**Background**

We install and run handling lines for mushroom farms and build our own equipment. Baskets of substrate bags now leave a conveyor and are lifted by hand onto shelf trolleys. We need a basket loading machine that fills a trolley row by row, and the trolley to go with it.

**Goals**

- Load at least 8 baskets a minute, four in a row, on every shelf.
- Each basket weighs 20 kg and measures 350 mm along the conveyor, 420 mm across and 150 mm high. A row is 80 kg.
- Push a row onto the shelf with up to 800 N.
- Carry at least 28 baskets on a trolley that passes a 2,200 mm doorway.
- Reach far enough to fill racks two baskets deep.
- Accept a trolley parked up to 15 mm off line sideways.
- Hold the load up if power fails.

**Constraints**

- Yearly volume: 40 machines, each with one trolley.
- Floor space with the trolley in place: 2,800 x 1,800 mm. Ceiling: 3,000 mm.
- Machine and trolley together: at most 700 kg, for our site forklift.
- The conveyor delivers at 330 mm above the floor.
- Supply: 380 V three-phase, 1.84 kW connected.
- Our standard control cabinet hangs on the machine by M8 screws at 497 x 945 mm and plugs in.
- The site provides a fence and light curtain. The machine needs an emergency stop on each side.
- The hall is damp and dusty. Trolleys go on into humid growing rooms.
- Concrete floor, where anchors are allowed.
- A middle-priced product: sound parts, nothing for show.
- We are a steel fabrication shop with a small machine shop. There is no budget for dies, moulds or casting patterns, and two fitters do the final assembly.

## Design

At 8 baskets a minute, a row of four has 30 s to arrive, rise, cross over and let the machine return. The row weighs 785 N, so the 800 N push covers a friction coefficient of one.

**Getting a row up**

The trolley sets the travel. Eight levels 239 mm apart leave 214 mm between shelves for a 150 mm basket, carry 32 baskets and end at 1,970 mm. Shelf tops then lie from 215 to 1,889 mm, and the lift gets 1,785 mm of travel. A scissor table loses here: one pair of arms under a 1,540 mm deck can't rise that far, and a stack of pairs won't fold under a shelf at 215 mm. I choose a mast with the deck hung in front.

The mast is welded mostly from 90 mm square S235 tube, with 3 mm walls in the front posts and 2.5 mm elsewhere to hold the mass down. The runners point backward, because deck and trolley need the floor in front; four M12 anchors hold them.

I estimate the moving parts at 197 kg, so 277 kg loaded, or 2,717 N. The chains pull 80 mm behind the posts' front faces and the baskets' middle is 530 mm ahead of them. With all the weight taken there, the tilting moment is 2,717 x 0.61 = 1,660 N m. Guide blocks 348 mm apart share it as 4.8 kN a pair, or 2.4 kN a block, which is light work for size 25 profile rails, whose blocks are rated above 26 kN. From this tilt alone, each front post sees 830 N m at most, about 30 MPa at its screw holes.

Two 19.05 mm roller chains lift the deck at its ends. The 1.1 kW brake gearmotor gives 2,980 N at 338 mm/s, about 10% above the need. One chain alone, good for 31 kN, would hold the full load eleven times over. The 20 N m brake, through 36.8:1 and an 85 mm sprocket radius, holds 8.6 kN. The head shaft is a 60 mm S355 tube with welded 40 mm stubs. It is loaded most at the drive sprocket, 79 mm inside a bearing's centre, while a lift chain hangs 66 mm outside it. At the drive's 4,470 N peak the drive chain pulls with 4,470 x 85 / 76 = 5,000 N, so the stub bends at no more than (5,000 x 79 + 2,235 x 66) / 6,283 = 86 MPa, before torsion and the keyway's effect. Fatigue there and at the stubs' welds still has to be worked out.

**Getting it across**

Baskets enter along the deck and leave sideways, so whatever pushes them must not block the lane. Thirteen driven rollers carry them. They are 50 mm stainless tubes 120.65 mm apart, which is 9.5 links of 12.7 mm chain, and the row slides along them when pushed. With the row against its stop and the rollers slipping at full friction, they need 785 x 0.025 = 20 N m of the 29 N m available.

A belt would close the deck. Rollers leave 70 mm gaps, and the pusher's 52 mm wide sliders run in two of them. The bar and the channel that ties the sliders lie above, 4 mm over the rollers.

Two baskets deep means 980 mm of bar travel at least; I give it 1,100 mm. In a single stage, the rods would stand at least 1,100 mm behind the wall that guides them, and sweep that far back on every lift. I split the stroke into two stages of 550 mm. A pinion in each slider rolls on a fixed toothed rod and throws a second toothed rod forward at double speed, and the longest rod then ends 685 mm behind the wall.

The price is force: 800 N at the bar takes 1,600 N at the first stage before friction. The 0.37 kW motor gives 2,400 N. Bushes spread over 135 mm on the guide rod and 90 mm on the push rod limit the jamming moment. The rods are 42CrMo4, bought quenched and tempered, so they need no hardening after the teeth are cut. The sliders are milled from continuous-cast iron, which needs no pattern.

The roller tops stop 5 mm above a shelf. The bar's lugs sit on its back, so for the near row only the bar reaches over the shelf. For a far row the deck must rise another 32 mm first, so that rods and lugs clear the shelf.

**Keeping the trolley still**

A jammed row pushes with 2,400 / 2 = 1,200 N, 1.9 m above the floor at the top shelf. That tips an empty trolley, and castor brakes can't stop it. Two floor jaws therefore hook over its bottom rail. With 0.38 m from the worst castor position to the rail, each jaw holds down about 2.9 kN if the row jams evenly; if only an end basket jams, one jaw takes nearly 5 kN. A fork draws in a trolley up to 17 mm off line, and a weighted latch rises behind the rail. Its nose is an arc about its pivot, so a pull can't open it.

The trolley is 304 tube for the growing rooms; its zinc-plated castors are wear parts. The machine stays in the hall and gets painted S235.

A full trolley weighs about 748 kg, and on an uneven floor two diagonal castors can carry it alone, 374 kg each. Castors rated for 250 kg would be overloaded by half, so I take 450 kg ones, a fifth above that load. They have to be 186.5 mm high: taller ones would lift the bottom rail into the dock's jaws, which clear it by only 3.5 mm.

**Making, wiring and service**

At 40 a year most of our own pieces are sawn, laser-cut or folded, then welded. Folds give the thin plates their stiffness, and tabs and flanges stay within plain press-brake shapes. Holes that must line up after welding, such as those for rails and guide rods, are finished afterwards. Motors, bearings, chains, sprockets, rails and castors are bought.

One power and one signal cable reach the carriage through an energy chain. All the machine's wiring ends in a box on a rear post with two keyed sockets for the cabinet, which hangs on a folded frame beside it. A T-shaped bracket and a folded panel also sit on the head.

The mast is welded, painted and anchored first, then takes rails, head shaft and lift drive. The head shaft drops in from above as one unit. The carriage is completed on a bench, hoisted because two fitters can't lift nearly 200 kg, screwed to its blocks and pinned to the chains. Guards follow, and the dock is anchored last with the trolley as its gauge. Idler slots and the slots of the lift and roller motors take up chain wear, and shims under the pusher motor do the same. The short loops between rollers have no take-up. The two rollers in front of the posts have only a screw head as a pin at the rear, so they come out from the front.

**The check**

- Output: met by calculation, to be tested. Top shelf, full stroke: 9.3 s lifting, 8.3 s pushing and returning, 5.4 s filling, so 23 s of the 30 s before ramps. This needs the four baskets to wait in a queue on the conveyor.
- Row of 80 kg: not shown yet, and to be tested. 2,717 of 2,980 N leaves under a tenth for guide friction and for errors in the moving mass, which is an estimate. If that is too little, the lift needs a higher gear ratio.
- Push of 800 N: to be tested. I estimate 2,100 N at the drive with a bush friction of 0.1, but 2,500 N at 0.17, which trips the jam limit. The bushes must stay clean. In a dusty hall they won't always, so the pusher needs a 25:1 gearbox instead of its 20:1: 3,000 N for 2 s more a row, with the dock worked out for a 1,500 N jam.
- Trolley: met on a level floor, with 32 baskets and a height of 2,039 mm, of 2,200 mm allowed, when the top shelf is full. A shelf rail under a whole row bends at 785 x 1,530 / 8 / 1,500 = 100 MPa, under half of 304's yield. On an uneven floor the castors are strong enough, but the frame's twist is to be tested. Pulled from the dock, a full trolley leads with castors 122 mm from its middle and carries its weight about 1.1 m up, so it tips at about 6°. It needs a wider castor base.
- Racks two deep: reach met; the rack's fit in the dock is to be tested.
- Parking error: met, 17 mm.
- Load held without power: met by the brake. The lift has only one brake and one drive chain, and no fall catch, so nobody may stand under the deck. The fence is essential. Protection for whoever clears a jam inside it is missed: before release, the head shaft needs a spring brake of its own that closes at a stop or on overspeed, and the model lacks it. That brake must hold at least 2,717 x 0.085 = 231 N m, and more to catch a falling deck. Its size, its seat on the shaft, its anchorage on the head frame and its supply, beside motors that already take the whole 1.84 kW, have to be worked out.
- Floor and ceiling: met without the cabinet, 2,484 x 1,636 mm and 2,725 mm high. The cabinet may stand out up to 290 mm from its frame's plate.
- Mass: to be weighed. I budgeted 555 kg for machine and trolley; my sum of the groups is nearer 625 kg with the dock. Both are under 700 kg.
- Conveyor: met. The rollers wait at 327 mm, a 3 mm step down.
- Supply: met by the motors' ratings, 1.1 + 0.37 + 0.37 = 1.84 kW. The brakes' 68 W and the 24 V circuits' 14 W come on top; the buyer must say whether they count.
- Cabinet pattern: met. The frame hangs from one row of four screws, so the cabinet's weight needs a test.
- Emergency stops: met, one on each side.
- Damp and dust: to be tested. The motors are IP55 and the terminal boxes IP65, but the lift and roller chains run open and need regular oil.
- Cost: not costed; parts and shop hours have to be priced.

One more weak spot remains: the mast's sway during a push at the top shelf still has to be measured.

design.py (build123d, millimetres) builds the pieces and their assembly, and ends with product, the parts list, where each made piece names the folder of its shop programs. Its other words: bodies: what moves as one, the first standing still; joins: how the copies of a body hold; joints: a tree, each at 0 in the pose drawn; stops: copies that meet at the end of a range; couples: gears, screws, belts and cables; cables: drawn only; order: each copy with the way it comes from, and how far; show: about six seconds of the product at work; stands: false if it is held, hung or bolted down; mounted: what a wall, door or bench holds; carries: the load of its use; yearly: how many are made in a year; spec: the ratings, loads, sizes and flows of such a product; drives: what moves each axis; tools: tool points with their payload. Part 1 of 5:

FILE: design.py
"""Mushroom basket loading machine: a chain lift with a roller deck and a telescopic pusher, and its shelf trolley."""
from collections import namedtuple
from math import acos, atan2, cos, degrees, dist, pi, radians, sin, sqrt, tan

from build123d import *


X, Y, Z = Vector(1, 0, 0), Vector(0, 1, 0), Vector(0, 0, 1)
SIDES = (-1, 1)  # near, far
BASE = (Align.CENTER, Align.CENTER, Align.MIN)
TOP = (Align.CENTER, Align.CENTER, Align.MAX)

# ---------------------------------------------------------------- standard parts
CLEAR = {3: 3.4, 4: 4.5, 5: 5.5, 6: 6.6, 8: 9, 10: 11, 12: 13.5, 14: 15.5, 20: 21}  # ISO 273
PITCH = {3: 0.5, 4: 0.7, 5: 0.8, 6: 1, 8: 1.25, 10: 1.5, 12: 1.75, 14: 2, 18: 1, 20: 2.5, 22: 1.5}
CAP_HEAD = {3: (5.5, 2.5), 4: (7, 3), 5: (8.5, 4), 6: (10, 5), 8: (13, 6), 10: (16, 8)}  # ISO 4762: diameter, key
HEXAGON = {4: (7, 2.8, 3.2), 6: (10, 4, 5.2), 8: (13, 5.3, 6.8), 10: (16, 6.4, 8.4), 12: (18, 7.5, 10.8), 14: (21, 8.8, 12.8), 20: (30, 12.5, 18)}  # flats, head, nut
LOCK_NUT = {6: 7, 8: 9.2, 10: 11.4, 12: 14.4, 14: 17}  # ISO 7040: height
RIVET_NUT = {5: (7, 12), 8: (11, 15)}  # hole and length
WASHER = {8: (8.4, 16, 1.6), 10: (10.5, 20, 2), 12: (13, 24, 2.5), 20: (21, 37, 3)}  # ISO 7089
KEY = {22: (6, 6, 3.5), 30: (8, 7, 4), 32: (10, 8, 5), 40: (12, 8, 5)}  # DIN 6885 by shaft: width, height, depth in the shaft
KEY_PLAY, LEAD_IN, EDGE = 0.3, 0.5, 0.3
Chain = namedtuple("Chain", "pitch roller inner plate height pin tooth")
CHAIN_12A = Chain(19.05, 11.9, 12.6, 2.4, 18, 6, 12)  # ISO 606
CHAIN_08B = Chain(12.7, 8.5, 7.8, 1.6, 11.8, 4.4, 7.2)  # ISO 606
ANCHOR_D, ANCHOR_NECK, ANCHOR_THREAD = 14, 15, 65  # end bolt of a 12A chain: thread, pin to shoulder, length of thread
ANCHOR_PIN_HOLE = 6.1  # for the pin of a 12A connecting link
Bearing = namedtuple("Bearing", "bore outside width race")
B6201, B6205 = Bearing(12, 32, 10, 18.4), Bearing(25, 52, 15, 33.6)
Unit = namedtuple("Unit", "bore side bolts hole flange boss length ring grub")
UCF208, UCF206 = Unit(40, 130, 102, 16, 15, 36, 51, 53, 8), Unit(30, 108, 83, 12, 14, 31, 40, 41, 6)
SEAT_GRIP = 0.02  # outer rings are pressed into N7 seats
BUSH_GRIP = 0.05  # a wrapped bush in its H7 seat
END_CAP_D, END_CAP_SEAT, END_CAP_L = 72, 5, 18  # closes a UCF206 over the shaft's end
INSERT_BACK = 2  # the inner ring stands back from the flange's face
Sprocket = namedtuple("Sprocket", "chain teeth bore hub length grub")
HEAD_SPROCKET = Sprocket(CHAIN_12A, 28, 40, 70, 41, 8)
SHAFT_SPROCKET = Sprocket(CHAIN_12A, 25, 40, 70, 51, 8)
LIFT_SPROCKET = Sprocket(CHAIN_12A, 17, 32, 62, 45, 8)
ROLLER_SPROCKET = Sprocket(CHAIN_08B, 17, 22, 46, 45, 6)
PUSH_SPROCKET = Sprocket(CHAIN_08B, 14, 22, 42, 32, 6)
PINION_SPROCKET = Sprocket(CHAIN_08B, 28, 30, 52, 32, 6)
Motor = namedtuple("Motor", "nose gear_d gear_l body_d body_l cowl_d cowl_l shaft_d shaft_l key_l height feet bolt")
LIFT_MOTOR = Motor(80, 220, 220, 170, 160, 176, 155, 32, 71, 45, 115, (250, 80), 12)
PUSH_MOTOR = Motor(0, 140, 100, 138, 135, 148, 140, 22, 45, 28, 90, (158, 60), 8)
ROLLER_MOTOR = Motor(0, 130, 100, 132, 125, 140, 70, 22, 67, 28, 0, (98, 98), 8)  # flange-mounted
MOTOR_FOOT, MOTOR_BOX, GLAND_L = 16, (45, 80, 80), 22
MOTOR_PLUG_H, MOTOR_PLUG_BACK = 15, 20  # M12 socket of the encoder under the pusher motor's cowl
RAIL_W, RAIL_H, RAIL_L, RAIL_PITCH, RAIL_HOLES, RAIL_SINK = 23, 22, 2280, 60, 38, 9  # HGR25
BLOCK_W, BLOCK_L, BLOCK_H, BLOCK_BOLTS = 70, 84, 36, (57, 45)  # HGW25CC
BUFFER_D, BUFFER_H, BUFFER_STUD = 60, 75, 8
SWITCH_D, SWITCH_NOSE, SWITCH_TAIL, SWITCH_GAP = 18, 10, 45, 4  # M18 x 1
EYE, EYE_HOLES, EYE_PLUG = (20, 31, 10.8), 25.4, 12
Enclosure = namedtuple("Enclosure", "size screws strips glands")  # glands: the cables' diameters, in the bottom and the top wall
MAST_CASE = Enclosure((200, 300, 147), (56, 260), (-60, 60), ((5, 10, 10, 5, 5, 0, 0), (6, 5, 0, 4, 0, 5, 10)))
CARRIAGE_CASE = Enclosure((180, 120, 87), (56, 84), (0,), ((5, 4, 5, 5, 5, 5, 0), (5, 5, 5, 10, 10, 10, 10)))
BOX_WALL, LID_SCREW_EDGE = 3, 7
GLANDS, GLAND_PITCH, GLAND_H, TERMINALS, TERMINAL_PITCH, TERMINAL_W = 7, 22, 35, 23, 6.2, 44
STRIP_Z, STRIP_H, STRIP_SCREW_X, DIN_RAIL_T = 13, 56, 78, 1
SOCKET, SOCKET_FLANGE, SOCKET_SCREWS, SOCKET_CUT_OUT = (93, 43, 29), (113, 4), (103, 32), (86, 35)  # bulkhead housing, size 16 B
SOCKET_INSERT, SOCKET_H = (77, 27, 20), 112  # the insert reaches this far each way; the sockets' height over the box's back
BUTTON_BOX, BUTTON_EARS, CONTACT_BLOCKS = (72, 72, 76), 92, (30, 40, 46)
CARRIER_END, CARRIER_FOOT, CARRIER_SCREWS, CARRIER_LANE, CARRIER_R = (50, 40, 26), 30, [(s * 12, 57) for s in SIDES], 7, 75  # energy chain 26 x 50
CLIP_WAYS, P_CLIP_WAY, CLIP_FOOT = ((10, 5), (22, 5), (38, 10)), (6, 5), 16  # height and diameter of each cable's way
EARTH_FLANGE, EARTH_THREAD, LUG_T, LUG_L = 2, 12, 1, 22  # M6 stud and ring lug

# ---------------------------------------------------------------- mast
TUBE, TUBE_R, CAP_T = 90, 6, 3
FRONT_WALL, BEAM_WALL = 3, 2.5
MAST_Y, MAST_DEPTH, POST_TOP, RUNNER_L = 640, 510, 2350, 1145
POST_Y, INNER_Y, POST_L = MAST_Y - TUBE / 2, MAST_Y - TUBE, POST_TOP - TUBE
FRONT_X, REAR_X, BAY = TUBE / 2, MAST_DEPTH - TUBE / 2, MAST_DEPTH - 2 * TUBE
HEAD_Z, HEAD_TOP = POST_TOP + TUBE / 2, POST_TOP + TUBE
TIE_H, TIE_X = 50, 900  # the base tie lies 185 behind all that the lift moves
WIRE_HOLE, WIRE_HOLE_OFF = 16, 26  # in the underside of the head frame
CHEEK_T, CHEEK_H, CHEEK_FLAT, CHEEK_HEEL, RIB_TOP = 8, 175, 285, 50, 30
CHEEK_RELIEF = (400, 3)  # between the welded ends of its foot
CHEEK_SLOT = 54  # the head shaft drops in from above
GUSSET_T, GUSSET_L, GUSSET_H, GUSSET_HOLE = 4, 615, 610, 120
GUSSET_HOLES = [(128, 118), (128, 298), (308, 118)]
RUNG, RUNG_T, RUNG_ZS = 45, 4, (312, 1212, 2112)
ANCHOR_LUG, ANCHOR_XS = (80, 70, 10), (330, 1040)  # for M12 floor anchors
RAIL_Z, NUT_STRIP = 1205, (8, 16)  # the rail screws go into a strip inside the post
RAIL_SCREW_ZS = [RAIL_Z + RAIL_PITCH * (k - (RAIL_HOLES - 1) / 2) for k in range(1, RAIL_HOLES)]
PLUG_WELD_D, PLUG_WELD_ZS = 10, [z + RAIL_PITCH / 2 for z in RAIL_SCREW_ZS[1::4]]  # hold the strip against the drill; ground flush under the rail
FOOT_T, FOOT_L, FOOT_W, LOW_BUFFER_X = 10, 62, 62, -3
BRACKET_W, BRACKET_H, BRACKET_T, BRACKET_OUT, BRACKET_Z, TOP_BUFFER_X = 130, 66, 8, 140, 2405, -75
BRACKET_LID_T = 4
TEE_X, TEE_Y, TEE_L, TEE_H, TEE_W, TEE_T, TEE_Z = -75, 20, 296, 80, 40, 4, 2635
TEE_FOOT, TEE_POST, TEE_STAY_X, TEE_STAY_L, KNEE = BRACKET_Z + BRACKET_H + BRACKET_LID_T, 45, -110, 220, 52
TEE_RIB_XS = (-112, -28, 24, 108)
GUARD_Y, GUARD_T, GUARD_W, GUARD_TOP, GUARD_HOLE, STUD_D = 718, 3, 236, 2176, 90, 20
SKIRT_T, SKIRT_W, SKIRT_TOP = 2, 74, 255
FRAME_W, FRAME_H, FRAME_D, FRAME_T, FRAME_Z = 680, 1025, 50, 3, 1302
FRAME_X, FRAME_WINDOW, FRAME_WINDOW_X = MAST_DEPTH - TUBE + FRAME_W / 2, (542, 905), 31
FRAME_BOLT_X, FRAME_BOLT_ZS = 475, [FRAME_Z + 322 * (k - 1.5) for k in range(4)]
PANEL_W, PANEL_L, PANEL_LIP, PANEL_T, PANEL_Y, PANEL_SCREWS, PANEL_SCREW_H = 200, 540, 50, 2, 330, 380, 32
BEARER_W, BEARER_T, SEAT_Y, SEAT_W, SEAT_L, SEAT_H, SEAT_T = 40, 4, 345, 320, 300, 60, 6

# ---------------------------------------------------------------- lift drive
SHAFT_X, SHAFT_Z, CHAIN_Y, DRIVE_CHAIN_Y = 165, 2530, 680, 535
IDLER_Z = SHAFT_Z - 125 * CHAIN_12A.pitch
HEAD_TUBE_D, HEAD_TUBE_WALL, HEAD_TUBE_Y = 60, 5, 480
STUB_SPIGOT, STUB_COLLAR, STUB_L, STUB_D = 35, 10, 206, 39.98  # seats 40 h7; the end washer is screwed tight on the stub
STUB_BEVEL = 4  # the seam goes through the tube's whole wall, with the spigot as its backing
STUB_KEYS = ((37, 45), (185, 32))  # middle from the tube's end, and length
HEAD_WASHER, IDLER_WASHER = (11, 56, 5), (9, 32, 4)
LIFT_MOTOR_AT = Vector(386, 470, HEAD_TOP + SEAT_H + LIFT_MOTOR.height)
IDLER_PLATE_T, IDLER_PLATE_Z, IDLER_PLATE_H, TAKE_UP = 10, 112, 95, 20
TAKE_UP_LUG, TAKE_UP_L = (40, 34, 10), 65
AXLE_THREAD_L, AXLE_COLLAR_D, AXLE_COLLAR_L, AXLE_SHOULDER_D = 38, 44, 18, 31
IDLER_HUB_D, IDLER_SPACER = 75, (25.2, 31, 4)
IDLER_HUB_L = 2 * B6205.width + IDLER_SPACER[2]
ENCODER_Y, ENCODER_D, ENCODER_L, ENCODER_HUB, ENCODER_FOOT = -575, 90, 32, 52, (62, 10)
SWITCH_PLATE, LIFT_SWITCH_X, SWITCH_CLIP_X = (160, 50, 6), 120, 68
MAST_BOX_Z, MAST_EARTH_Z, CLEAT_ZS, CLEAT_W, POST_CLIP_ZS = 1550, 1830, (1880, 2060), 16, (560, 1150)
BUTTON_X, BUTTON_Z, BUTTON_PLATE = 345, 1400, (135, 90, 5)  # an emergency stop on the outside of each side frame, proud of the guard
BEAM_CLIP_YS, BEAM_CLIP_Z, FAR_CLIP_ZS = (-420, 20, 500), 2425, (2200, 1700)  # carry the far stop button's lead
CARRIER_Y, CARRIER_Z, CARRIER_GUIDE, CARRIER_GUIDE_LAP = -495, 1170, (100, 770, 4), 20  # the energy chain's fixed end, at half the travel

# ---------------------------------------------------------------- carriage
DECK_Y, DECK_LOW, TOE_TOP, WALL_TOP = 770, 145, 315, 657
WALL_T, WALL_R, WALL_FLANGES = 5, 6, (49, 117)
WALL_BACK = -BLOCK_H
WALL_FACE, WALL_MID = WALL_BACK - WALL_T, (DECK_LOW + WALL_TOP) / 2
WALL_WINDOWS = [(-312, 494, 315, 192, 25), (198, 510, 90, 150, 12)]  # y, z, length, height, corner
BLOCK_ZS = (237, 585)
FRONT_RAIL_X, FRONT_LIP, FRONT_WINDOW_YS = -750, 30, (-595, -145, 145, 595)
END_T, HAUNCH, DECK_WINDOW, DECK_WINDOW_Z, END_WINDOW_XS = 5, 56, (222, 74, 14), 227, (-562, -221)
END_HOLES = [(x, z) for x in (-710, -392) for z in (247, 288)]
END_SLOT_X, END_SLOT_L, END_SLOT_ZS = -98, 64, (398, 438)
REAR_RAIL, REAR_RAIL_TOP, REAR_LIP = (48, 45, 5), 320, 28
REAR_RAIL_X = WALL_FACE - REAR_RAIL[1]
STOP_X, STOP_L, STOP_H, STOP_T, STOP_BOLT_X = -185, 240, 64, 10, -120
STOP_Z = sum(END_SLOT_ZS) / 2
STOP_RAIL_XS, STOP_POST_W, STOP_POST_LOW = (-740, -200), 44, 228  # the stop runs on across the baskets' lane, above the push bar
STOP_POST_BOLTS = END_HOLES[:2]
HANGER_X, HANGER_Y, HANGER_W, HANGER_L, HANGER_T, HANGER_WEB = -122, 162, 56, 240, 6, (125, 55)
BASKET_EYE_Z, EYE_YS, EYE_TAB = 450, (-740, -503), (66, 44)  # at the infeed edge, and at the middle of the fourth basket
EYE_OUT, SHELF_EYE_OUT = 45, 25  # from the root of the tab
SHELF_EYE_Y, SHELF_EYE_Z, SHELF_EYE_WAY = -422, 303, 36  # between two rollers; it looks square at the rail of the shelf to be loaded
ARM_Y, ARM_LOW, ARM_STEP, ARM_TOP, ARM_L, ARM_FLANGE, ARM_T = 646, 208, 398, 548, 156, 60, 8
ARM_FOOT_L = 68  # passes in front of the guard's skirt, and meets the buffer
ANCHOR_T, ANCHOR_TONGUE, ANCHOR_ROOT = 15, (17, 8, 12), (24, 70)  # the tongue's width and reach below and above its pin; the welded edge, from the pin
CHAIN_ENDS = (102, 113)  # the lift chain's end pins, in the anchor bolt and the anchor block, in pitches under the head shaft
CHAIN_END_ZS = [SHAFT_Z - end * CHAIN_12A.pitch for end in CHAIN_ENDS]
FLAG, FLAG_FLANGE, FLAG_Z, CARRIAGE_BOX_X = (276, 120, 6), 66, 440, 130  # carries terminal box and energy chain, and trips the lift switches
BLOCK_FLOAT = 4  # the far guide blocks are set to their rail
FLAG_Y = -INNER_Y + SWITCH_NOSE + SWITCH_GAP
LIFT_TRIPS = ((-119, -1), (35, -1), (1650, 1))  # lower limit, home, upper limit: the lift's value, and the flag's edge that is then on the switch's axis
LIFT_SWITCH_ZS = [FLAG_Z + edge * FLAG[1] / 2 + lift for lift, edge in LIFT_TRIPS]
GROMMET_Y, GROMMET_Z, GROMMET_D = -440, 195, 32
EYE_GROMMET_YS, EYE_GROMMET_D = [y + 11 for y in EYE_YS], 16
DUCT_W, DUCT_H, DUCT_T, DUCT_Z = 40, 15, 2, 160  # carries the sensor leads under the rollers
CLIP_YS, CLIP_Z, P_CLIP_YS, P_CLIP_Z = (-400, 40), 620, (-545, -660), 637

# ---------------------------------------------------------------- rollers
ROLLERS, ROLLER_D, ROLLER_WALL, ROLLER_Z, ROLLER_TEETH = 13, 50, 1.5, 302, 15
ROLLER_PITCH = 9.5 * CHAIN_08B.pitch
ROLLER_YS = [(k - ROLLERS // 2) * ROLLER_PITCH for k in range(ROLLERS)]
DRIVEN = 9  # the motor's chain lies on this roller and the next
PINNED, PIN_HOLE = (1, 11), 13.5  # in front of the posts: the rear screw's head is a pin in the rail, so these rollers lift out from the front
ROLLER_SPACER, CUP_FLANGE, CUP_L, SPIGOT_PLAY, SHOULDER_D = (12.2, 16, 5.5), 3, 16, 0.2, 27
ROLLER_GAP = ROLLER_SPACER[2] + 0.5  # end float, so that sawn lengths don't preload the bearings
ROLLER_FRONT, ROLLER_REAR = FRONT_RAIL_X + ROLLER_GAP, REAR_RAIL_X - ROLLER_GAP
ROLLER_HEAD_L, ROLLER_ROWS = 46, (7, 28)  # tooth rows from the rear end
ROLLER_TUBE_L = ROLLER_REAR - ROLLER_HEAD_L - ROLLER_FRONT - CUP_FLANGE
AXLE_D, AXLE_L = 11.96, REAR_RAIL_X - FRONT_RAIL_X
DISTANCE_D, DISTANCE_WALL = 15, 1.2  # between the inner rings
ROLLER_MOTOR_AT = Vector(WALL_BACK, ROLLER_YS[DRIVEN] + ROLLER_PITCH / 2, 433)

# ---------------------------------------------------------------- pusher: the first stage carries a pinion that doubles its stroke
STROKE, OUT, ROD_Y, ROD_PLAY = 550, 210, 2.5 * ROLLER_PITCH, 0.06
Gear = namedtuple("Gear", "module teeth width bore")
DOUBLER, PINION, BACKLASH = Gear(2, 26, 19.6, 14), Gear(3, 24, 30, 30), 0.2
DOUBLER_R, PINION_R = DOUBLER.module * DOUBLER.teeth / 2, PINION.module * PINION.teeth / 2
PINION_X, PINION_HUB, PINION_SHAFT_Y, PINION_SHAFT_D, PINION_KEY_L = 55, (50, 16), 385, 29.96, 28
SLIDER_HOME, SLIDER_L, SLIDER_W, SLIDER_LOW, SLIDER_TOP = -166.5, 60, 52, 175, 331
SLIDER_NOSE, SLIDER_TAIL, SLIDER_WAIST, TAIL_H = 30, 75, 17, 40  # nose and tail spread the bushes; both keep this far from the doubler's axis
PUSH_BUSH_D, GUIDE_BUSH_D, BUSH_L, SHORT_BUSH_L = 23, 28, 30, 10  # ISO 3547; the long ones bear on the rods' toothed side
POCKET_D, POCKET_MOUTH, POCKET_FLOOR, PILOT_DEPTH, SINK = 60, 28, -10, 5, (18, 11)
SLIDER_SCREWS, SLIDER_THREAD = [(x, y) for x in (-3, -42) for y in (-18, 18)], 12
CHANNEL_X, CHANNEL_W, CHANNEL_H, CHANNEL_T, CHANNEL_L = -22.5, 80, 37, 2.5, 1510  # from the slider's middle
BAR_HOME, BAR, BAR_WALL, BAR_L, BAR_Y = -260, 40, 2, 1344, 80
BAR_LUG, BAR_SINK = (26, 50, 8), 18  # on the bar's back, so that only the bar reaches over a shelf; countersink for ISO 10642 M8
LANE_X = -530  # the infeed conveyor's side guides hold the baskets' middle here, so that they pass 40 in front of the bar at home
Rod = namedtuple("Rod", "d module length front mesh screw")  # front end and point of mesh with the pusher at home
PUSH_ROD = Rod(20, 2, 655, BAR_HOME + BAR / 2 + BAR_LUG[2], SLIDER_HOME, 8)
GUIDE_ROD = Rod(25, 2, 720, FRONT_RAIL_X, SLIDER_HOME, 10)
DRIVE_ROD = Rod(30, 3, 790, SLIDER_HOME + SLIDER_L / 2 - PILOT_DEPTH, PINION_X, 10)
PUSH_ROD_Z, DRIVE_ROD_Z, ROD_WAY = 311, 195, 28
DOUBLER_Z = PUSH_ROD_Z - PUSH_ROD.d / 2 + DOUBLER.module - DOUBLER_R
GUIDE_ROD_Z = DOUBLER_Z - DOUBLER_R + DOUBLER.module - GUIDE_ROD.d / 2
PINION_Z = DRIVE_ROD_Z + DRIVE_ROD.d / 2 - PINION.module + PINION_R
SLIDER_X, BAR_X = SLIDER_HOME - OUT, BAR_HOME - 2 * OUT
SLEEVE_D, SLEEVE_L, SLEEVE_FLANGE, SLEEVE_BOLTS = 40, 50, (65, 11), 37
SLEEVE_SCREW, SLEEVE_FLOAT = 5, 1  # the sleeves are set to their rods
HOME_STOP_D, HOME_STOP_WALL, HOME_STOP_GAP = 35, 2.5, 2
CHAIN_GUIDE_T, CHAIN_GUIDE_GAP, CHAIN_GUIDE_OUT, CHAIN_LEDGES = 2, 2, 44, (100, 44)  # lengths of the lower and the upper ledge
CHAIN_GUIDE_LOW, CHAIN_GUIDE_TOP = DOUBLER_Z - SLIDER_WAIST + CHAIN_GUIDE_GAP, PUSH_ROD_Z + PUSH_ROD.d / 2 + CHAIN_GUIDE_GAP + CHAIN_GUIDE_T
SHELF_Y, SHELF_L, SHELF_TOP, SHELF_LOW, SHELF_T, PUSH_CHAIN_Y = 345, 182, 399, 165, 5, 190
COVER_T, COVER_GAP, COVER_LAP, COVER_FLOOR, COVER_SCREW_X, COVER_SCREW_ZS = 1.5, 2, 32, 168, 132, (200, 330)
COVER_X, COVER_Z = PINION_X + SHELF_L / 2 + COVER_GAP + COVER_T, (SHELF_LOW + SHELF_TOP) / 2
DRIVE_TAIL, PUSH_TAIL, TAIL_WALL, TAIL_CAP_L, TAIL_CAP_GRIP = (40, 515), (30, 290), 1.5, 20, 0.6  # tubes on the cover that enclose the rods' rear ends
HOOD_W, HOOD_H, HOOD_L, HOOD_FOOT, HOOD_SCREWS = 160, 134, 44, 26, [(s * 50, 16) for s in SIDES]
PUSH_MOTOR_AT = Vector(PINION_X, 150, SHELF_TOP + PUSH_MOTOR.height)
NEAR_ROW = 280  # first-stage travel that sets a single row on the shelf; the whole stroke serves racks two rows deep
RUN_ON = 20  # the slider's leading edge trips each switch this far before it stands
SWITCH_RAIL = (40, 6)
PUSH_SWITCH_XS = [SLIDER_HOME - travel + edge * (SLIDER_L / 2 - RUN_ON) for travel, edge in ((0, 1), (NEAR_ROW, -1), (STROKE, -1))]
SWITCH_RAIL_Y = -ROD_Y - SLIDER_W / 2 - SWITCH_GAP - SWITCH_NOSE

# ---------------------------------------------------------------- trolley
TROLLEY = Pos(-1074, 37, 0)  # docked, square to the deck, and pushed back to the latch as in loading
FLAT_TUBE, SLAT_W, SLAT, TROLLEY_WALLS, TROLLEY_R = (50, 25), 40, 25, (1.5, 1.2, 1), 2.5  # walls of posts, rails and slats
DECK_RAIL_WALL, DECK_RAIL_R, DECK_SLAT_WALL = 4, 5, 2  # the bottom level brings all eight to the castors
TROLLEY_X, TROLLEY_Y, TROLLEY_LOW, TROLLEY_TOP = 230, 768, 190, 1970
LEVELS = [203 + 239 * k for k in range(8)]
TAB_T, TAB_H, TAB_BOLTS = 3, 84, 54
POST_SLEEVE_D, POST_SLEEVE_WALL, POST_SLEEVE_L, POST_SLEEVE_HOLE = 16, 2.5, 24, 16.5  # keeps the bolts from crushing the posts
SHELF_RAIL_L, SLAT_L = 2 * (TROLLEY_Y - TAB_T), 2 * TROLLEY_X - FLAT_TUBE[0]
DECK_SLAT_YS, SLAT_YS = [148 * (k - 5) for k in range(11)], [152 * (k - 4.5) for k in range(10)]
TROLLEY_BOLT_ZS = [z + s * TAB_BOLTS / 2 for z in LEVELS for s in SIDES][1:]
CORNERS = [(a, b) for b in SIDES for a in SIDES]
CASTOR_X, CASTOR_Y, CASTOR_PAD, CASTOR_PLATE, CASTOR_BOLTS = 156, sum(DECK_SLAT_YS[8:10]) / 2, (130, 175, 4), (100, 100, 5), (64, 76)
CASTOR_H, WHEEL_D, WHEEL_W, TRAIL = LEVELS[0] - SLAT / 2 - CASTOR_PAD[2], 150, 50, 34
CASTOR_TURNS = (190, 195, 235, 200)
DROP = 5  # the roller tops stop this far above a shelf; at this height its rail also stops the bar's lugs, should the pusher overrun

# ---------------------------------------------------------------- dock: two jaws and a latch on the floor take the trolley's bottom rail, and a fork its far post
DOCK_FOOT, DOCK_ANCHORS, JAW_Y = (130, 120, 8), 76, 742  # two M12 floor anchors a foot
JAW_T, JAW_BASE, JAW_BACK, JAW_FINGER, JAW_Z, JAW_H, JAW_LEAD = 12, 110, 28, 60, 219, 31, (20, 10)
DOCK_PLAY = 4  # the trolley rolls this far past the latch, which then rises behind a bowed or low rail too
THROAT_X = TROLLEY_X + FLAT_TUBE[0] / 2 + DOCK_PLAY
DOCK_FORK, FORK_SLOT, FORK_MOUTH = (100, 90, 8), FLAT_TUBE[1] + 1, 60  # draws in a trolley that comes 17 aside
LATCH_AT, LATCH_T, LATCH_H, LATCH_PEDAL = TROLLEY.position + Vector(35, 74, 120), 10, 44, 290  # between two slats
LATCH_R, LATCH_NOSE, LATCH_KNEE, LATCH_STOP, LATCH_SWING = 185, (16, 30), 20, 70, 9  # the nose is an arc about the pivot, so no pull opens it
LATCH_PIN, LATCH_PLAY, STAND_T, STAND_EDGE = (12, 12), 0.3, 15, 20  # ISO 7379


# ================================================================ places and sketches
def on(origin, z=Z, x=None):
    """A place with its z and x axes along the given ways."""
    return Plane(origin, x_dir=x or (Y if abs(z.X) > 0.5 else X), z_dir=z).location


def upright(x, y, z, t):
    """A place for a plate of thickness t that stands in a side plane, centred on y."""
    return on((x, y + t / 2, z), -Y)


def polar(r, angle, centre=(0, 0)):
    return centre[0] + r * cos(radians(angle)), centre[1] + r * sin(radians(angle))


def clocked(angle, first=X):
    """The way that lies at an angle from first toward z."""
    return first * cos(radians(angle)) + Z * sin(radians(angle))


def four(a, b=None):
    return [(i * a / 2, j * (b or a) / 2) for i, j in CORNERS]


def outline(*points):
    with BuildSketch() as sketch:
        with BuildLine():
            Polyline(*points, close=True)
        make_face()
    return sketch.sketch


def corners_at(sketch, *points):
    return [v for v in sketch.vertices() if any(dist((v.X, v.Y), p) < 0.01 for p in points)]


def box_section(w, h, wall, r):
    with BuildSketch() as section:
        RectangleRounded(w, h, r)
        RectangleRounded(w - 2 * wall, h - 2 * wall, r - wall, mode=Mode.SUBTRACT)
    return section.sketch


def ring_section(bore, outside):
    with BuildSketch() as section:
        Circle(outside / 2)
        Circle(bore / 2, mode=Mode.SUBTRACT)
    return section.sketch


def angle_section(w, h, t):
    return outline((0, 0), (w, 0), (w, t), (t, t), (t, h), (0, h))


def channel_section(w, h, t):
    return outline((-w / 2, 0), (w / 2, 0), (w / 2, h), (w / 2 - t, h), (w / 2 - t, t), (t - w / 2, t), (t - w / 2, h), (-w / 2, h))


def bent_section(width, t, r, legs):
    """Folded sheet in the XZ plane: a base on z = 0, with a leg of the given height (0 for none) at each edge."""
    edges = [[(s * width / 2, 0)] + ([(s * width / 2, h), (s * (width / 2 - t), h), (s * (width / 2 - t), t)] if h else [(s * width / 2, t)]) for s, h in zip(SIDES, legs)]
    with BuildSketch() as section:
        add(outline(*edges[1], *edges[0][::-1]))
        fillet(corners_at(section, *[e[0] for e in edges if len(e) > 2]), r + t)
        fillet(corners_at(section, *[e[3] for e in edges if len(e) > 2]), r)
    return Plane.XZ * section.sketch


def half_section(points):
    """(radius, z) points as the section that is revolved about z."""
    return Plane.XZ * outline(*points)


def drill_depth(d, thread):
    """Full-diameter depth of the tap drill under a blind thread."""
    return thread + 3 * PITCH[d]


def tapped(d, thread):
    """The room of a blind tapped hole below z = 0: the thread, the tap drill and its point."""
    r, deep = round(d - PITCH[d] + 0.01, 1) / 2, drill_depth(d, thread)
    with BuildPart() as room:
        revolve(half_section([(0, 0), (d / 2, 0), (d / 2, -thread), (r, -thread), (r, -deep), (0, -deep - 0.6 * r)]), Axis.Z)
    return room.part


def keyed_bore(d):
    w, h, depth = KEY[d]
    with BuildSketch() as bore:
        Circle(d / 2)
        Rectangle(d / 2 - depth + h + KEY_PLAY, w, align=(Align.MIN, Align.CENTER))
    return bore.sketch


def key_seat(d, z):
    """The floor of a keyway on the +x side of a shaft along z."""
    return Plane((d / 2 - KEY[d][2], 0, z), x_dir=Z, z_dir=X)


def pitch_radius(chain, teeth):
    return chain.pitch / 2 / sin(pi / teeth)


def sprocket_teeth(chain, teeth):
    """A sprocket's outline, with a roller seat on +x."""
    r, seat, flank = pitch_radius(chain, teeth), chain.roller / 2 + 0.1, 24
    a = polar(seat, 90 + flank)
    b = polar(chain.roller, flank, a)
    with BuildSketch() as gap:
        with BuildLine():
            ThreePointArc(a, (-seat, 0), (a[0], -a[1]))
            Polyline((a[0], -a[1]), (b[0], -b[1]), b, a)
        make_face()
    with BuildSketch() as wheel:
        Circle(r + 0.4 * chain.roller)
        with PolarLocations(r, teeth):
            add(gap.sketch, mode=Mode.SUBTRACT)
    return wheel.sketch


def gear_teeth(gear):
    """A 20 degree involute outline, with a tooth on +x."""
    r = gear.module * gear.teeth / 2
    base, root, tip, step = r * cos(radians(20)), r - 1.25 * gear.module, r + gear.module, 360 / gear.teeth
    roll = lambda radius: tan(acos(base / radius)) - acos(base / radius)
    half = lambda radius: step / 2 - degrees((pi * gear.module / 2 - BACKLASH) / (2 * r) + roll(r) - roll(radius))
    radii = [base + (tip + 0.5 - base) * (k / 4) ** 1.5 for k in range(5)]
    with BuildSketch() as gap:
        with BuildLine():
            for s in SIDES:
                Line(polar(root, s * half(base)), polar(base, s * half(base)))
                Spline(*[polar(q, s * half(q)) for q in radii])
            ThreePointArc(polar(root, -half(base)), (root, 0), polar(root, half(base)))
            Line(*[polar(radii[-1], s * half(radii[-1])) for s in SIDES])
        make_face()
    with BuildSketch() as wheel:
        Circle(tip)
        with PolarLocations(0, gear.teeth, step / 2):
            add(gap.sketch, mode=Mode.SUBTRACT)
    return wheel.sketch


def chain_run(chain, wheels, phase):
    """Pins of a chain that goes anticlockwise round (u, v, teeth) wheels, and the angle of a roller seat on each; phase is that of the first."""
    radii, count = [pitch_radius(chain, w[2]) for w in wheels], len(wheels)
    leave, spans = [], []
    for k in range(count):
        a, b, less = wheels[k][:2], wheels[(k + 1) % count][:2], radii[k] - radii[(k + 1) % count]
        leave.append(degrees(atan2(b[1] - a[1], b[0] - a[0]) - acos(less / dist(a, b))))
        spans.append(sqrt(dist(a, b) ** 2 - less ** 2) / chain.pitch)
    wraps = [(leave[k] - leave[k - 1]) % 360 * wheels[k][2] / 360 for k in range(count)]
    slack = round(sum(spans + wraps)) - sum(spans + wraps)
    pins, seats, ahead = [], [], ((phase - leave[-1]) * wheels[0][2] / 360) % 1
    for k, wheel in enumerate(wheels):
        seats.append(leave[k - 1] + ahead * 360 / wheel[2])
        while ahead < wraps[k] - 1e-6:
            pins.append(polar(radii[k], leave[k - 1] + ahead * 360 / wheel[2], wheel))
            ahead += 1
        ahead, span = ahead - wraps[k], spans[k] + (slack / (count - 1) if k else 0)
        a, b = polar(radii[k], leave[k], wheel), polar(radii[(k + 1) % count], leave[k], wheels[(k + 1) % count])
        while ahead < span - 1e-6:
            pins.append((a[0] + (b[0] - a[0]) * ahead / span, a[1] + (b[1] - a[1]) * ahead / span))
            ahead += 1
        ahead -= span
    return pins, seats


PINION_TURN = -90 - degrees(OUT / PINION_R)
DOUBLER_TURN = 90 + degrees(OUT / DOUBLER_R)
LIFT_LOOP, _ = chain_run(CHAIN_12A, [(0, 0, HEAD_SPROCKET.teeth), (0, IDLER_Z - SHAFT_Z, HEAD_SPROCKET.teeth)], 0)
LIFT_PINS = LIFT_LOOP[HEAD_SPROCKET.teeth // 2 + CHAIN_ENDS[1]:] + LIFT_LOOP[:HEAD_SPROCKET.teeth // 2 + CHAIN_ENDS[0] + 1]
HEAD_PINS, HEAD_SEATS = chain_run(CHAIN_12A, [(0, 0, SHAFT_SPROCKET.teeth), (LIFT_MOTOR_AT.X - SHAFT_X, LIFT_MOTOR_AT.Z - SHAFT_Z, LIFT_SPROCKET.teeth)], 0)
ROLLER_PAIR = [(s * ROLLER_PITCH / 2, 0, ROLLER_TEETH) for s in SIDES]
LOOP_PINS, _ = chain_run(CHAIN_08B, ROLLER_PAIR, 90)
FEED_PINS, FEED_SEATS = chain_run(CHAIN_08B, ROLLER_PAIR + [(0, ROLLER_MOTOR_AT.Z - ROLLER_Z, ROLLER_SPROCKET.teeth)], 90)
PUSH_PINS, PUSH_SEATS = chain_run(CHAIN_08B, [(0, 0, PINION_SPROCKET.teeth), (0, PUSH_MOTOR_AT.Z - PINION_Z, PUSH_SPROCKET.teeth)], PINION_TURN)
STRAND_X = SHAFT_X - pitch_radius(CHAIN_12A, HEAD_SPROCKET.teeth)


# ================================================================ mast
def make_front_post():
    with BuildPart() as post:
        extrude(box_section(TUBE, TUBE, FRONT_WALL, TUBE_R), POST_L)
        with Locations([on((-TUBE / 2, 0, z - TUBE), -X) for z in RAIL_SCREW_ZS]):
            Hole(CLEAR[6] / 2, FRONT_WALL + 1)
        with Locations([on((-TUBE / 2, 0, z - TUBE), -X) for z in PLUG_WELD_ZS]):
            Hole(PLUG_WELD_D / 2, FRONT_WALL + 1)
    return post.part


def make_nut_strip():
    with BuildPart() as strip:
        Box(*NUT_STRIP, POST_L, align=BASE)
        with Locations([on((0, 0, z - TUBE), -X) for z in RAIL_SCREW_ZS]):
            Hole(6 / 2, NUT_STRIP[0])
    return strip.part


FAR_POST_NUTS = [(-CLIP_FOOT, TUBE / 2, z - TUBE) for z in FAR_CLIP_ZS]


def make_rear_post():
    with BuildPart() as post:
        extrude(box_section(TUBE, TUBE, BEAM_WALL, TUBE_R), POST_L)
        with Locations([on(at, Y) for at in FAR_POST_NUTS]):
            Hole(RIVET_NUT[5][0] / 2, BEAM_WALL + 1)
    return post.part


CLEAT_SCREWS = [(s * GLAND_PITCH, z) for z in CLEAT_ZS for s in SIDES]
POST_NUTS = [*[(x, MAST_BOX_Z + z) for x, z in four(*MAST_CASE.screws)], *CLEAT_SCREWS, *[(s * (GLAND_PITCH / 2 + CLIP_FOOT), z) for z in POST_CLIP_ZS for s in SIDES]]


def make_cabinet_post():
    with BuildPart() as post:
        extrude(box_section(TUBE, TUBE, BEAM_WALL, TUBE_R), POST_L)
        with Locations([on((FRAME_BOLT_X - REAR_X, -TUBE / 2, z - TUBE), -Y) for z in FRAME_BOLT_ZS]):
            Hole(RIVET_NUT[8][0] / 2, BEAM_WALL + 1)
        with Locations([on((x, TUBE / 2, z - TUBE), Y) for x, z in POST_NUTS]):  # rivet nuts for terminal box, cleats and clips
            Hole(RIVET_NUT[5][0] / 2, BEAM_WALL + 1)
    return post.part


def make_runner():
    with BuildPart() as runner:
        extrude(box_section(TUBE, TUBE, BEAM_WALL, TUBE_R), RUNNER_L - 2 * CAP_T)
    return runner.part


TETHER_NUT = (ENCODER_Y + ENCODER_FOOT[1] + POST_Y, TUBE / 2, SHAFT_X + ENCODER_FOOT[0] - CAP_T)  # encoder's tether
PANEL_NUTS = [(TUBE / 2, TUBE / 2 - PANEL_SCREW_H, INNER_Y + PANEL_Y + s * PANEL_SCREWS / 2) for s in SIDES]
HEAD_CLIP_Y = -300  # holds the lift motor's cable
HEAD_CLIP_NUT = (0, -TUBE / 2, INNER_Y + HEAD_CLIP_Y)
BEAM_CLIP_NUTS = [(TUBE / 2, HEAD_Z - BEAM_CLIP_Z + CLIP_FOOT, INNER_Y + y) for y in BEAM_CLIP_YS]
MIDDLE_WIRE_HOLES = [(-WIRE_HOLE_OFF, -TUBE / 2, BAY / 2 + s * 14) for s in SIDES]
REAR_WIRE_HOLES = [(-WIRE_HOLE_OFF, TUBE / 2, INNER_Y + y) for y in (60, 170)]


def make_side_beam():
    with BuildPart() as beam:
        extrude(box_section(TUBE, TUBE, BEAM_WALL, TUBE_R), MAST_DEPTH - 2 * CAP_T)
        with Locations(on(TETHER_NUT, Y)):
            Hole(RIVET_NUT[5][0] / 2, BEAM_WALL + 1)
    return beam.part


def make_cross_beam():
    with BuildPart() as beam:
        extrude(box_section(TUBE, TUBE, BEAM_WALL, TUBE_R), 2 * INNER_Y)
    return beam.part


def make_base_tie():
    with BuildPart() as tie:
        extrude(box_section(TUBE, TIE_H, BEAM_WALL, TUBE_R), 2 * INNER_Y)
    return tie.part


def make_middle_beam():
    with BuildPart() as beam:
        extrude(box_section(TUBE, TUBE, BEAM_WALL, TUBE_R), BAY)
        with Locations([on(at, -Y) for at in MIDDLE_WIRE_HOLES]):
            Hole(WIRE_HOLE / 2, BEAM_WALL + 1)
    return beam.part


def make_rear_beam():
    with BuildPart() as beam:
        extrude(box_section(TUBE, TUBE, BEAM_WALL, TUBE_R), 2 * INNER_Y)
        with Locations(*[on(at, X) for at in PANEL_NUTS + BEAM_CLIP_NUTS], on(HEAD_CLIP_NUT, -Y)):
            Hole(RIVET_NUT[5][0] / 2, BEAM_WALL + 1)
        with Locations([on(at, Y) for at in REAR_WIRE_HOLES]):
            Hole(WIRE_HOLE / 2, BEAM_WALL + 1)
    return beam.part


def make_tube_cap():
    with BuildPart() as cap:
        with BuildSketch():
            RectangleRounded(TUBE, TUBE, TUBE_R)
        extrude(amount=CAP_T)
    return cap.part


def make_rung():
    with BuildPart() as rung:
        extrude(angle_section(RUNG, RUNG, RUNG_T), BAY, dir=Z)
    return rung.part


def make_motor_bearer():
    with BuildPart() as bearer:
        extrude(channel_section(TUBE, BEARER_W, BEARER_T), BAY, dir=Z)
    return bearer.part


def make_motor_seat():
    with BuildPart() as seat:
        extrude(bent_section(SEAT_W, SEAT_T, 8, (SEAT_H, SEAT_H)), SEAT_L / 2, both=True)
        with BuildSketch():  # slots tension the drive chain
            with Locations((LIFT_MOTOR_AT.Y - LIFT_MOTOR.gear_l / 2 - SEAT_Y, 0)), Locations(four(*LIFT_MOTOR.feet[::-1])):
                SlotCenterToCenter(10, CLEAR[LIFT_MOTOR.bolt], rotation=90)
        extrude(amount=SEAT_T, mode=Mode.SUBTRACT)
    return seat.part


def make_cheek():
    with BuildPart() as cheek:
        with BuildSketch():
            add(outline((0, 0), (MAST_DEPTH, 0), (MAST_DEPTH, CHEEK_HEEL), (CHEEK_FLAT, CHEEK_H), (0, CHEEK_H)))
            with Locations((MAST_DEPTH / 2, 0)):
                SlotOverall(CHEEK_RELIEF[0], 2 * CHEEK_RELIEF[1], mode=Mode.SUBTRACT)
            with Locations((SHAFT_X, SHAFT_Z - HEAD_TOP)):
                with Locations((0, CHEEK_H / 2)):
                    SlotCenterToCenter(CHEEK_H, CHEEK_SLOT, rotation=90, mode=Mode.SUBTRACT)
                with Locations(four(UCF208.bolts)):  # UCF208 flange
                    Circle(CLEAR[14] / 2, mode=Mode.SUBTRACT)
        extrude(amount=CHEEK_T)
    return cheek.part


def make_cheek_rib():
    with BuildPart() as rib:
        extrude(outline((0, 0), (TUBE - CHEEK_T, 0), (RIB_TOP, CHEEK_H), (0, CHEEK_H)), CHEEK_T, dir=Z)
    return rib.part


def make_gusset():
    toe = 12
    with BuildPart() as gusset:
        with BuildSketch():
            add(outline((0, 0), (GUSSET_L, 0), (GUSSET_L, toe), (toe / 2, GUSSET_H), (0, GUSSET_H)))
            with Locations(GUSSET_HOLES):
                Circle(GUSSET_HOLE / 2, mode=Mode.SUBTRACT)
        extrude(amount=GUSSET_T)
    return gusset.part


def make_anchor_lug():
    w, length, t = ANCHOR_LUG
    with BuildPart() as lug:
        with BuildSketch() as plan:
            Rectangle(w, length, align=(Align.CENTER, Align.MIN))
            fillet(plan.vertices().group_by(Axis.Y)[-1], 15)
            with Locations((0, length - 28)):
                Circle(CLEAR[12] / 2, mode=Mode.SUBTRACT)
        extrude(amount=t)
    return lug.part


def make_buffer_foot():
    with BuildPart() as foot:
        with BuildSketch() as plan:
            with Locations(((FOOT_L - FOOT_W) / 2, 0)):
                Rectangle(FOOT_L, FOOT_W)
            fillet(plan.vertices().group_by(Axis.X)[0], BUFFER_D / 2)
            Circle(BUFFER_STUD / 2, mode=Mode.SUBTRACT)
        extrude(amount=FOOT_T)
    return foot.part


def make_idler_plate():
    with BuildPart() as plate:
        with BuildSketch():
            Rectangle(BAY, IDLER_PLATE_H, align=Align.MIN)
            with Locations((SHAFT_X - TUBE, IDLER_Z - IDLER_PLATE_Z)):
                SlotCenterToCenter(TAKE_UP, CLEAR[20], rotation=90, mode=Mode.SUBTRACT)
        extrude(amount=IDLER_PLATE_T)
    return plate.part


def make_take_up_lug():
    w, length, t = TAKE_UP_LUG
    with BuildPart() as lug:
        with BuildSketch() as plan:
            Rectangle(w, length, align=(Align.CENTER, Align.MIN))
            fillet(plan.vertices().group_by(Axis.Y)[-1], 8)
            with Locations((0, IDLER_PLATE_T + AXLE_COLLAR_L / 2)):
                Circle(10 / 2, mode=Mode.SUBTRACT)
        extrude(amount=t)
    return lug.part


def make_switch_plate():
    length, h, t = SWITCH_PLATE
    with BuildPart() as plate:
        with BuildSketch():
            RectangleRounded(length, h, 5)
            Circle(SWITCH_D / 2, mode=Mode.SUBTRACT)
            with Locations((SWITCH_CLIP_X, -CLIP_FOOT)):
                Circle(5 / 2, mode=Mode.SUBTRACT)
        extrude(amount=t)
    return plate.part


def make_button_plate():
    length, h, t = BUTTON_PLATE
    with BuildPart() as plate:
        with BuildSketch() as side:
            with Locations((MAST_DEPTH - TUBE - BUTTON_X, 0)):
                Rectangle(length, h, align=(Align.MAX, Align.CENTER))
            fillet(side.vertices().group_by(Axis.X)[0], 8)
            with GridLocations(BUTTON_EARS, 0, 2, 1):
                Circle(5 / 2, mode=Mode.SUBTRACT)
        extrude(amount=t)
    return plate.part


def make_carrier_guide():
    """Backs the fixed run of the energy chain; its origin is at that run's upper end."""
    w, length, t = CARRIER_GUIDE
    with BuildPart() as guide:
        with BuildSketch():
            with Locations((CARRIER_Y + INNER_Y + CARRIER_GUIDE_LAP, CARRIER_END[1] + CARRIER_FOOT + 10)):
                RectangleRounded(w, length, 5, align=(Align.MAX, Align.MAX))
            with Locations(CARRIER_SCREWS):
                Circle(5 / 2, mode=Mode.SUBTRACT)
        extrude(amount=t)
    return guide.part


STUD_L, STUD_THREAD = GUARD_Y - MAST_Y, 20


def make_guard_stud():
    with BuildPart() as stud:
        Cylinder(STUD_D / 2, STUD_L, align=BASE)
        with Locations((0, 0, STUD_L)):
            add(tapped(10, STUD_THREAD), mode=Mode.SUBTRACT)
    return stud.part


def make_buffer_bracket():
    with BuildPart() as bracket:
        section = bent_section(BRACKET_W, BRACKET_T, 10, (BRACKET_H, BRACKET_H))
        extrude(section, BRACKET_OUT, dir=-Y)
        extrude(section, TUBE, dir=Y)
        Box(BRACKET_W, TUBE, HEAD_TOP - BRACKET_Z, align=(Align.CENTER, Align.MIN, Align.MIN), mode=Mode.SUBTRACT)
        with Locations((0, TOP_BUFFER_X)):
            Hole(BUFFER_STUD / 2)
    return bracket.part


def make_bracket_lid():
    with BuildPart() as lid:
        with BuildSketch():
            RectangleRounded(BRACKET_OUT + TUBE, BRACKET_W, 2)
        extrude(amount=BRACKET_LID_T)
    return lid.part


def make_tee_post():
    with BuildPart() as post:
        extrude(ring_section(TEE_POST - 2 * BEAM_WALL, TEE_POST), TEE_Z - TEE_FOOT)
    return post.part


def make_tee_stay():
    with BuildPart() as stay:
        extrude(box_section(TEE_POST, TEE_POST, BEAM_WALL, TUBE_R), TEE_STAY_L)
    return stay.part


def make_tee_beam():
    with BuildPart() as beam:
        extrude(channel_section(TEE_H, TEE_W, TEE_T), TEE_L, dir=Z)
    return beam.part

def make_tee_rib():
    with BuildPart() as rib:
        with BuildSketch():
            Rectangle(TEE_W - TEE_T, TEE_H - 2 * TEE_T, align=(Align.MAX, Align.CENTER))
        extrude(amount=TEE_T)
    return rib.part


def make_tee_knee():
    with BuildPart() as knee:
        extrude(outline((0, 0), (0, -KNEE), (TEE_T, -KNEE), (KNEE, -TEE_T), (KNEE, 0)), TEE_T, dir=Z)
    return knee.part


def make_guard():
    with BuildPart() as guard:
        with BuildSketch() as plan:
            Rectangle(GUARD_W, GUARD_TOP - IDLER_Z, align=(Align.CENTER, Align.MIN))
            fillet(plan.vertices().group_by(Axis.Y)[-1], 15)
            Circle(GUARD_W / 2)
            Circle(GUARD_HOLE / 2, mode=Mode.SUBTRACT)
            with Locations([(0, z - IDLER_Z) for z in RUNG_ZS]):
                Circle(CLEAR[10] / 2, mode=Mode.SUBTRACT)
        extrude(amount=GUARD_T)
    return guard.part


def make_guard_skirt():
    leg = SKIRT_TOP - IDLER_Z
    with BuildPart() as skirt:
        with BuildSketch():
            for w, mode in ((GUARD_W, Mode.ADD), (GUARD_W - 2 * SKIRT_T, Mode.SUBTRACT)):
                with Locations((0, leg)):
                    SlotCenterToCenter(2 * leg, w, rotation=90, mode=mode)
            split(bisect_by=Plane.XZ.offset(-leg))
        extrude(amount=SKIRT_W)
    return skirt.part


def make_head_panel():
    with BuildPart() as panel:
        extrude(bent_section(PANEL_W, PANEL_T, 2.5, (PANEL_LIP, 0)), PANEL_L / 2, both=True)
        with Locations([on((-PANEL_W / 2, s * PANEL_SCREWS / 2, PANEL_SCREW_H), -X) for s in SIDES]):
            Hole(CLEAR[5] / 2, PANEL_T)
    return panel.part


def make_cabinet_frame():
    r, relief = 3, 8
    with BuildPart() as frame:
        extrude(bent_section(FRAME_W, FRAME_T, r, (FRAME_D, FRAME_D)), FRAME_H / 2 - relief, both=True)
        extrude(Rot(0, 0, 90) * bent_section(FRAME_H, FRAME_T, r, (FRAME_D, FRAME_D)), FRAME_W / 2 - relief, both=True)
        with BuildSketch(Plane.XY.offset(relief)):  # the flanges meet above the corner reliefs
            with GridLocations(FRAME_W - FRAME_T, 0, 2, 1):
                Rectangle(FRAME_T, FRAME_H - 2 * FRAME_T - 1)
            with GridLocations(0, FRAME_H - FRAME_T, 1, 2):
                Rectangle(FRAME_W - 2 * FRAME_T - 1, FRAME_T)
        extrude(amount=FRAME_D - relief)
        with BuildSketch():
            with Locations((FRAME_WINDOW_X, 0)):
                RectangleRounded(*FRAME_WINDOW, 3)
                with Locations((12, 0)), Locations(four(497, 945)):  # for the cabinet's screws
                    SlotOverall(26, CLEAR[8], rotation=90)
            with Locations([(FRAME_BOLT_X - FRAME_X, z - FRAME_Z) for z in FRAME_BOLT_ZS]):
                Circle(CLEAR[8] / 2)
        extrude(amount=FRAME_T, mode=Mode.SUBTRACT)
    return frame.part


# ================================================================ lift drive
def make_head_tube():
    with BuildPart() as tube:
        extrude(ring_section(HEAD_TUBE_D - 2 * HEAD_TUBE_WALL, HEAD_TUBE_D), 2 * HEAD_TUBE_Y)
    return tube.part


STUB_SPIGOT_R, END_THREAD = (HEAD_TUBE_D - SPIGOT_PLAY) / 2 - HEAD_TUBE_WALL, 24
STUB_PROFILE = [(STUB_SPIGOT_R - 1, -STUB_SPIGOT), (STUB_SPIGOT_R, 1 - STUB_SPIGOT), (STUB_SPIGOT_R, 0), (HEAD_TUBE_D / 2 - STUB_BEVEL, 0), (HEAD_TUBE_D / 2, STUB_BEVEL),
                (HEAD_TUBE_D / 2, STUB_COLLAR), (STUB_D / 2, STUB_COLLAR), (STUB_D / 2, STUB_L - 1), (STUB_D / 2 - 1, STUB_L)]


def make_shaft_stub():
    d = HEAD_SPROCKET.bore
    with BuildPart() as stub:
        revolve(half_section([(0, -STUB_SPIGOT), *STUB_PROFILE, (0, STUB_L)]), Axis.Z)
        for z, length in STUB_KEYS:  # DIN 6885 12 x 8
            with BuildSketch(key_seat(d, z)):
                SlotOverall(length, KEY[d][0])
            extrude(amount=KEY[d][1], mode=Mode.SUBTRACT)
        with Locations((0, 0, STUB_L)):
            add(tapped(10, END_THREAD), mode=Mode.SUBTRACT)
    return stub.part


def spacer(bore, outside, length, edge=EDGE):
    with BuildPart() as ring:
        extrude(ring_section(bore, outside), length)
        if edge:
            chamfer(ring.edges().filter_by(GeomType.CIRCLE), edge)
    return ring.part


def make_idler_spacer():
    return spacer(*IDLER_SPACER)


def make_roller_spacer():
    return spacer(*ROLLER_SPACER)


def make_head_washer():
    return spacer(*HEAD_WASHER, edge=0)


def make_idler_washer():
    return spacer(*IDLER_WASHER, edge=0)


AXLE_SEAT = CHAIN_Y - IDLER_HUB_L / 2 - MAST_Y
AXLE_END, AXLE_RELIEF = AXLE_SEAT + IDLER_HUB_L - 0.5, (16.4, 5)
AXLE_PROFILE = [(8, -AXLE_THREAD_L), (10, 2 - AXLE_THREAD_L), (10, 0), (AXLE_COLLAR_D / 2, 0), (AXLE_COLLAR_D / 2, AXLE_COLLAR_L), (AXLE_SHOULDER_D / 2, AXLE_COLLAR_L),
                (AXLE_SHOULDER_D / 2, AXLE_SEAT), (B6205.bore / 2, AXLE_SEAT), (B6205.bore / 2, AXLE_END - 1), (B6205.bore / 2 - 1, AXLE_END)]  # M20, collar, seat of two 6205


def make_idler_axle():
    with BuildPart() as axle:
        revolve(half_section([(0, -AXLE_THREAD_L), *AXLE_PROFILE, (0, AXLE_END)]), Axis.Z)
        extrude(ring_section(AXLE_RELIEF[0], AXLE_COLLAR_D), -AXLE_RELIEF[1], mode=Mode.SUBTRACT)
        with Locations((0, 0, AXLE_END)):
            add(tapped(8, END_THREAD), mode=Mode.SUBTRACT)
    return axle.part


def make_anchor_block():
    """Takes the chain's slack end, which the idler tensions; its origin is on the pin."""
    (w, below, above), (low, high), web = ANCHOR_TONGUE, ANCHOR_ROOT, ARM_Y + ARM_T - CHAIN_Y
    tip = [(s * w / 2, -below) for s in SIDES]
    shoulder, neck = (w / 2, high / 2), (-w / 2, above)
    with BuildPart() as block:
        with BuildSketch() as side:
            add(outline(*tip, shoulder, (web, high), (web, low), neck))
            fillet(corners_at(side, *tip, shoulder, neck), 2)
        extrude(amount=ANCHOR_T)
        with Locations(on((0, 0, ANCHOR_T / 2), X)):
            Hole(ANCHOR_PIN_HOLE / 2, w)
    return block.part


# ================================================================ carriage
BLOCK_SCREWS = [(s * POST_Y + y, z + dz) for s in SIDES for z in BLOCK_ZS for y, dz in four(*BLOCK_BOLTS)]
BLOCK_SLOTS = [(y, z) for y, z in BLOCK_SCREWS if y > 0]  # the far blocks' screws bear on washers
SLEEVE_SCREWS = [(s * ROD_Y + y, DRIVE_ROD_Z + z) for s in SIDES for y, z in four(SLEEVE_BOLTS)]
FLANGE_SCREWS = [(ROLLER_MOTOR_AT.Y + y, ROLLER_MOTOR_AT.Z + z) for y, z in four(*ROLLER_MOTOR.feet)]


def make_back_wall():
    holes = [(CLEAR[8], [(y, z) for y, z in BLOCK_SCREWS if y < 0]),  # HGW25CC blocks
             (SLEEVE_SCREW, SLEEVE_SCREWS),
             (16, [(y, ROLLER_Z) for y in ROLLER_YS]),  # a straight driver reaches the axle screws
             (ROD_WAY, [(s * ROD_Y, PUSH_ROD_Z) for s in SIDES]),
             (GUIDE_ROD.d, [(s * ROD_Y, GUIDE_ROD_Z) for s in SIDES]),
             (SLEEVE_D + SLEEVE_FLOAT, [(s * ROD_Y, DRIVE_ROD_Z) for s in SIDES]),
             (GROMMET_D, [(GROMMET_Y, GROMMET_Z)]),
             (EYE_GROMMET_D, [(y, BASKET_EYE_Z) for y in EYE_GROMMET_YS]),
             (5, [(y, z - CLIP_FOOT) for ys, z in ((CLIP_YS, CLIP_Z), (P_CLIP_YS, P_CLIP_Z)) for y in ys])]
    with BuildPart() as wall:
        extrude(bent_section(WALL_TOP - DECK_LOW, WALL_T, WALL_R, WALL_FLANGES), DECK_Y, both=True)
        with BuildSketch():
            for y, z, length, h, r in WALL_WINDOWS:
                with Locations((z - WALL_MID, y)):
                    RectangleRounded(h, length, r)
            for d, spots in holes:
                with Locations([(z - WALL_MID, y) for y, z in spots]):
                    Circle(d / 2)
            with Locations([(z - WALL_MID, y) for y, z in BLOCK_SLOTS]):
                SlotCenterToCenter(BLOCK_FLOAT, CLEAR[8], rotation=90)
            with Locations([(z - WALL_MID, y) for y, z in FLANGE_SCREWS]):  # slots tension the roller drive chain
                SlotCenterToCenter(30, CLEAR[8])
            with Locations((ROLLER_MOTOR_AT.Z - WALL_MID, ROLLER_MOTOR_AT.Y)):
                SlotCenterToCenter(30, 34)
        extrude(amount=WALL_T, mode=Mode.SUBTRACT)
    return wall.part


def make_end_plate():
    toe, lip, brow = FRONT_RAIL_X - WALL_T, WALL_BACK - WALL_FLANGES[0], WALL_BACK - WALL_FLANGES[1]
    heel, crown = (WALL_FACE, DECK_LOW + WALL_T), (WALL_FACE, WALL_TOP - WALL_T)
    haunch = [(brow, TOE_TOP + HAUNCH), (brow - HAUNCH, TOE_TOP)]
    with BuildPart() as plate:
        with BuildSketch(Plane((-WALL_FACE, -DECK_LOW, 0))) as side:
            add(outline((toe, DECK_LOW), (lip, DECK_LOW), (lip, heel[1]), heel, crown, (brow, crown[1]), *haunch, (toe, TOE_TOP)))
            fillet(corners_at(side, heel, crown), WALL_R + 0.5)
            fillet(corners_at(side, *haunch), 20)
            with Locations([(x, DECK_WINDOW_Z) for x in END_WINDOW_XS]):
                RectangleRounded(*DECK_WINDOW, mode=Mode.SUBTRACT)
            with Locations(END_HOLES):
                Circle(CLEAR[8] / 2, mode=Mode.SUBTRACT)
            with Locations([(END_SLOT_X, z) for z in END_SLOT_ZS]):
                SlotOverall(END_SLOT_L, CLEAR[8], mode=Mode.SUBTRACT)
        extrude(amount=END_T)
    return plate.part


TOE_MID, BETWEEN_ENDS = (DECK_LOW + TOE_TOP) / 2, DECK_Y - END_T


def make_front_rail():
    with BuildPart() as rail:
        extrude(bent_section(TOE_TOP - DECK_LOW, WALL_T, WALL_R, (FRONT_LIP, 0)), BETWEEN_ENDS, both=True)
        with BuildSketch():
            with Locations([(DECK_WINDOW_Z - TOE_MID, y) for y in FRONT_WINDOW_YS]):
                RectangleRounded(*DECK_WINDOW, rotation=90)
            with Locations([(ROLLER_Z - TOE_MID, y) for y in ROLLER_YS]):
                Circle(CLEAR[8] / 2)
            with Locations([(GUIDE_ROD_Z - TOE_MID, s * ROD_Y) for s in SIDES]):
                Circle(CLEAR[GUIDE_ROD.screw] / 2)
            with Locations([(PUSH_ROD_Z - TOE_MID, s * ROD_Y) for s in SIDES]):  # the push rods and the sliders' noses pass
                RectangleRounded(2 * (SLIDER_TOP - PUSH_ROD_Z), SLIDER_W + 6, 3)
            with Locations((TOE_TOP - TOE_MID, SHELF_EYE_Y)):
                RectangleRounded(2 * (TOE_TOP - SHELF_EYE_Z), SHELF_EYE_WAY, 3)
        extrude(amount=WALL_T, mode=Mode.SUBTRACT)
    return rail.part
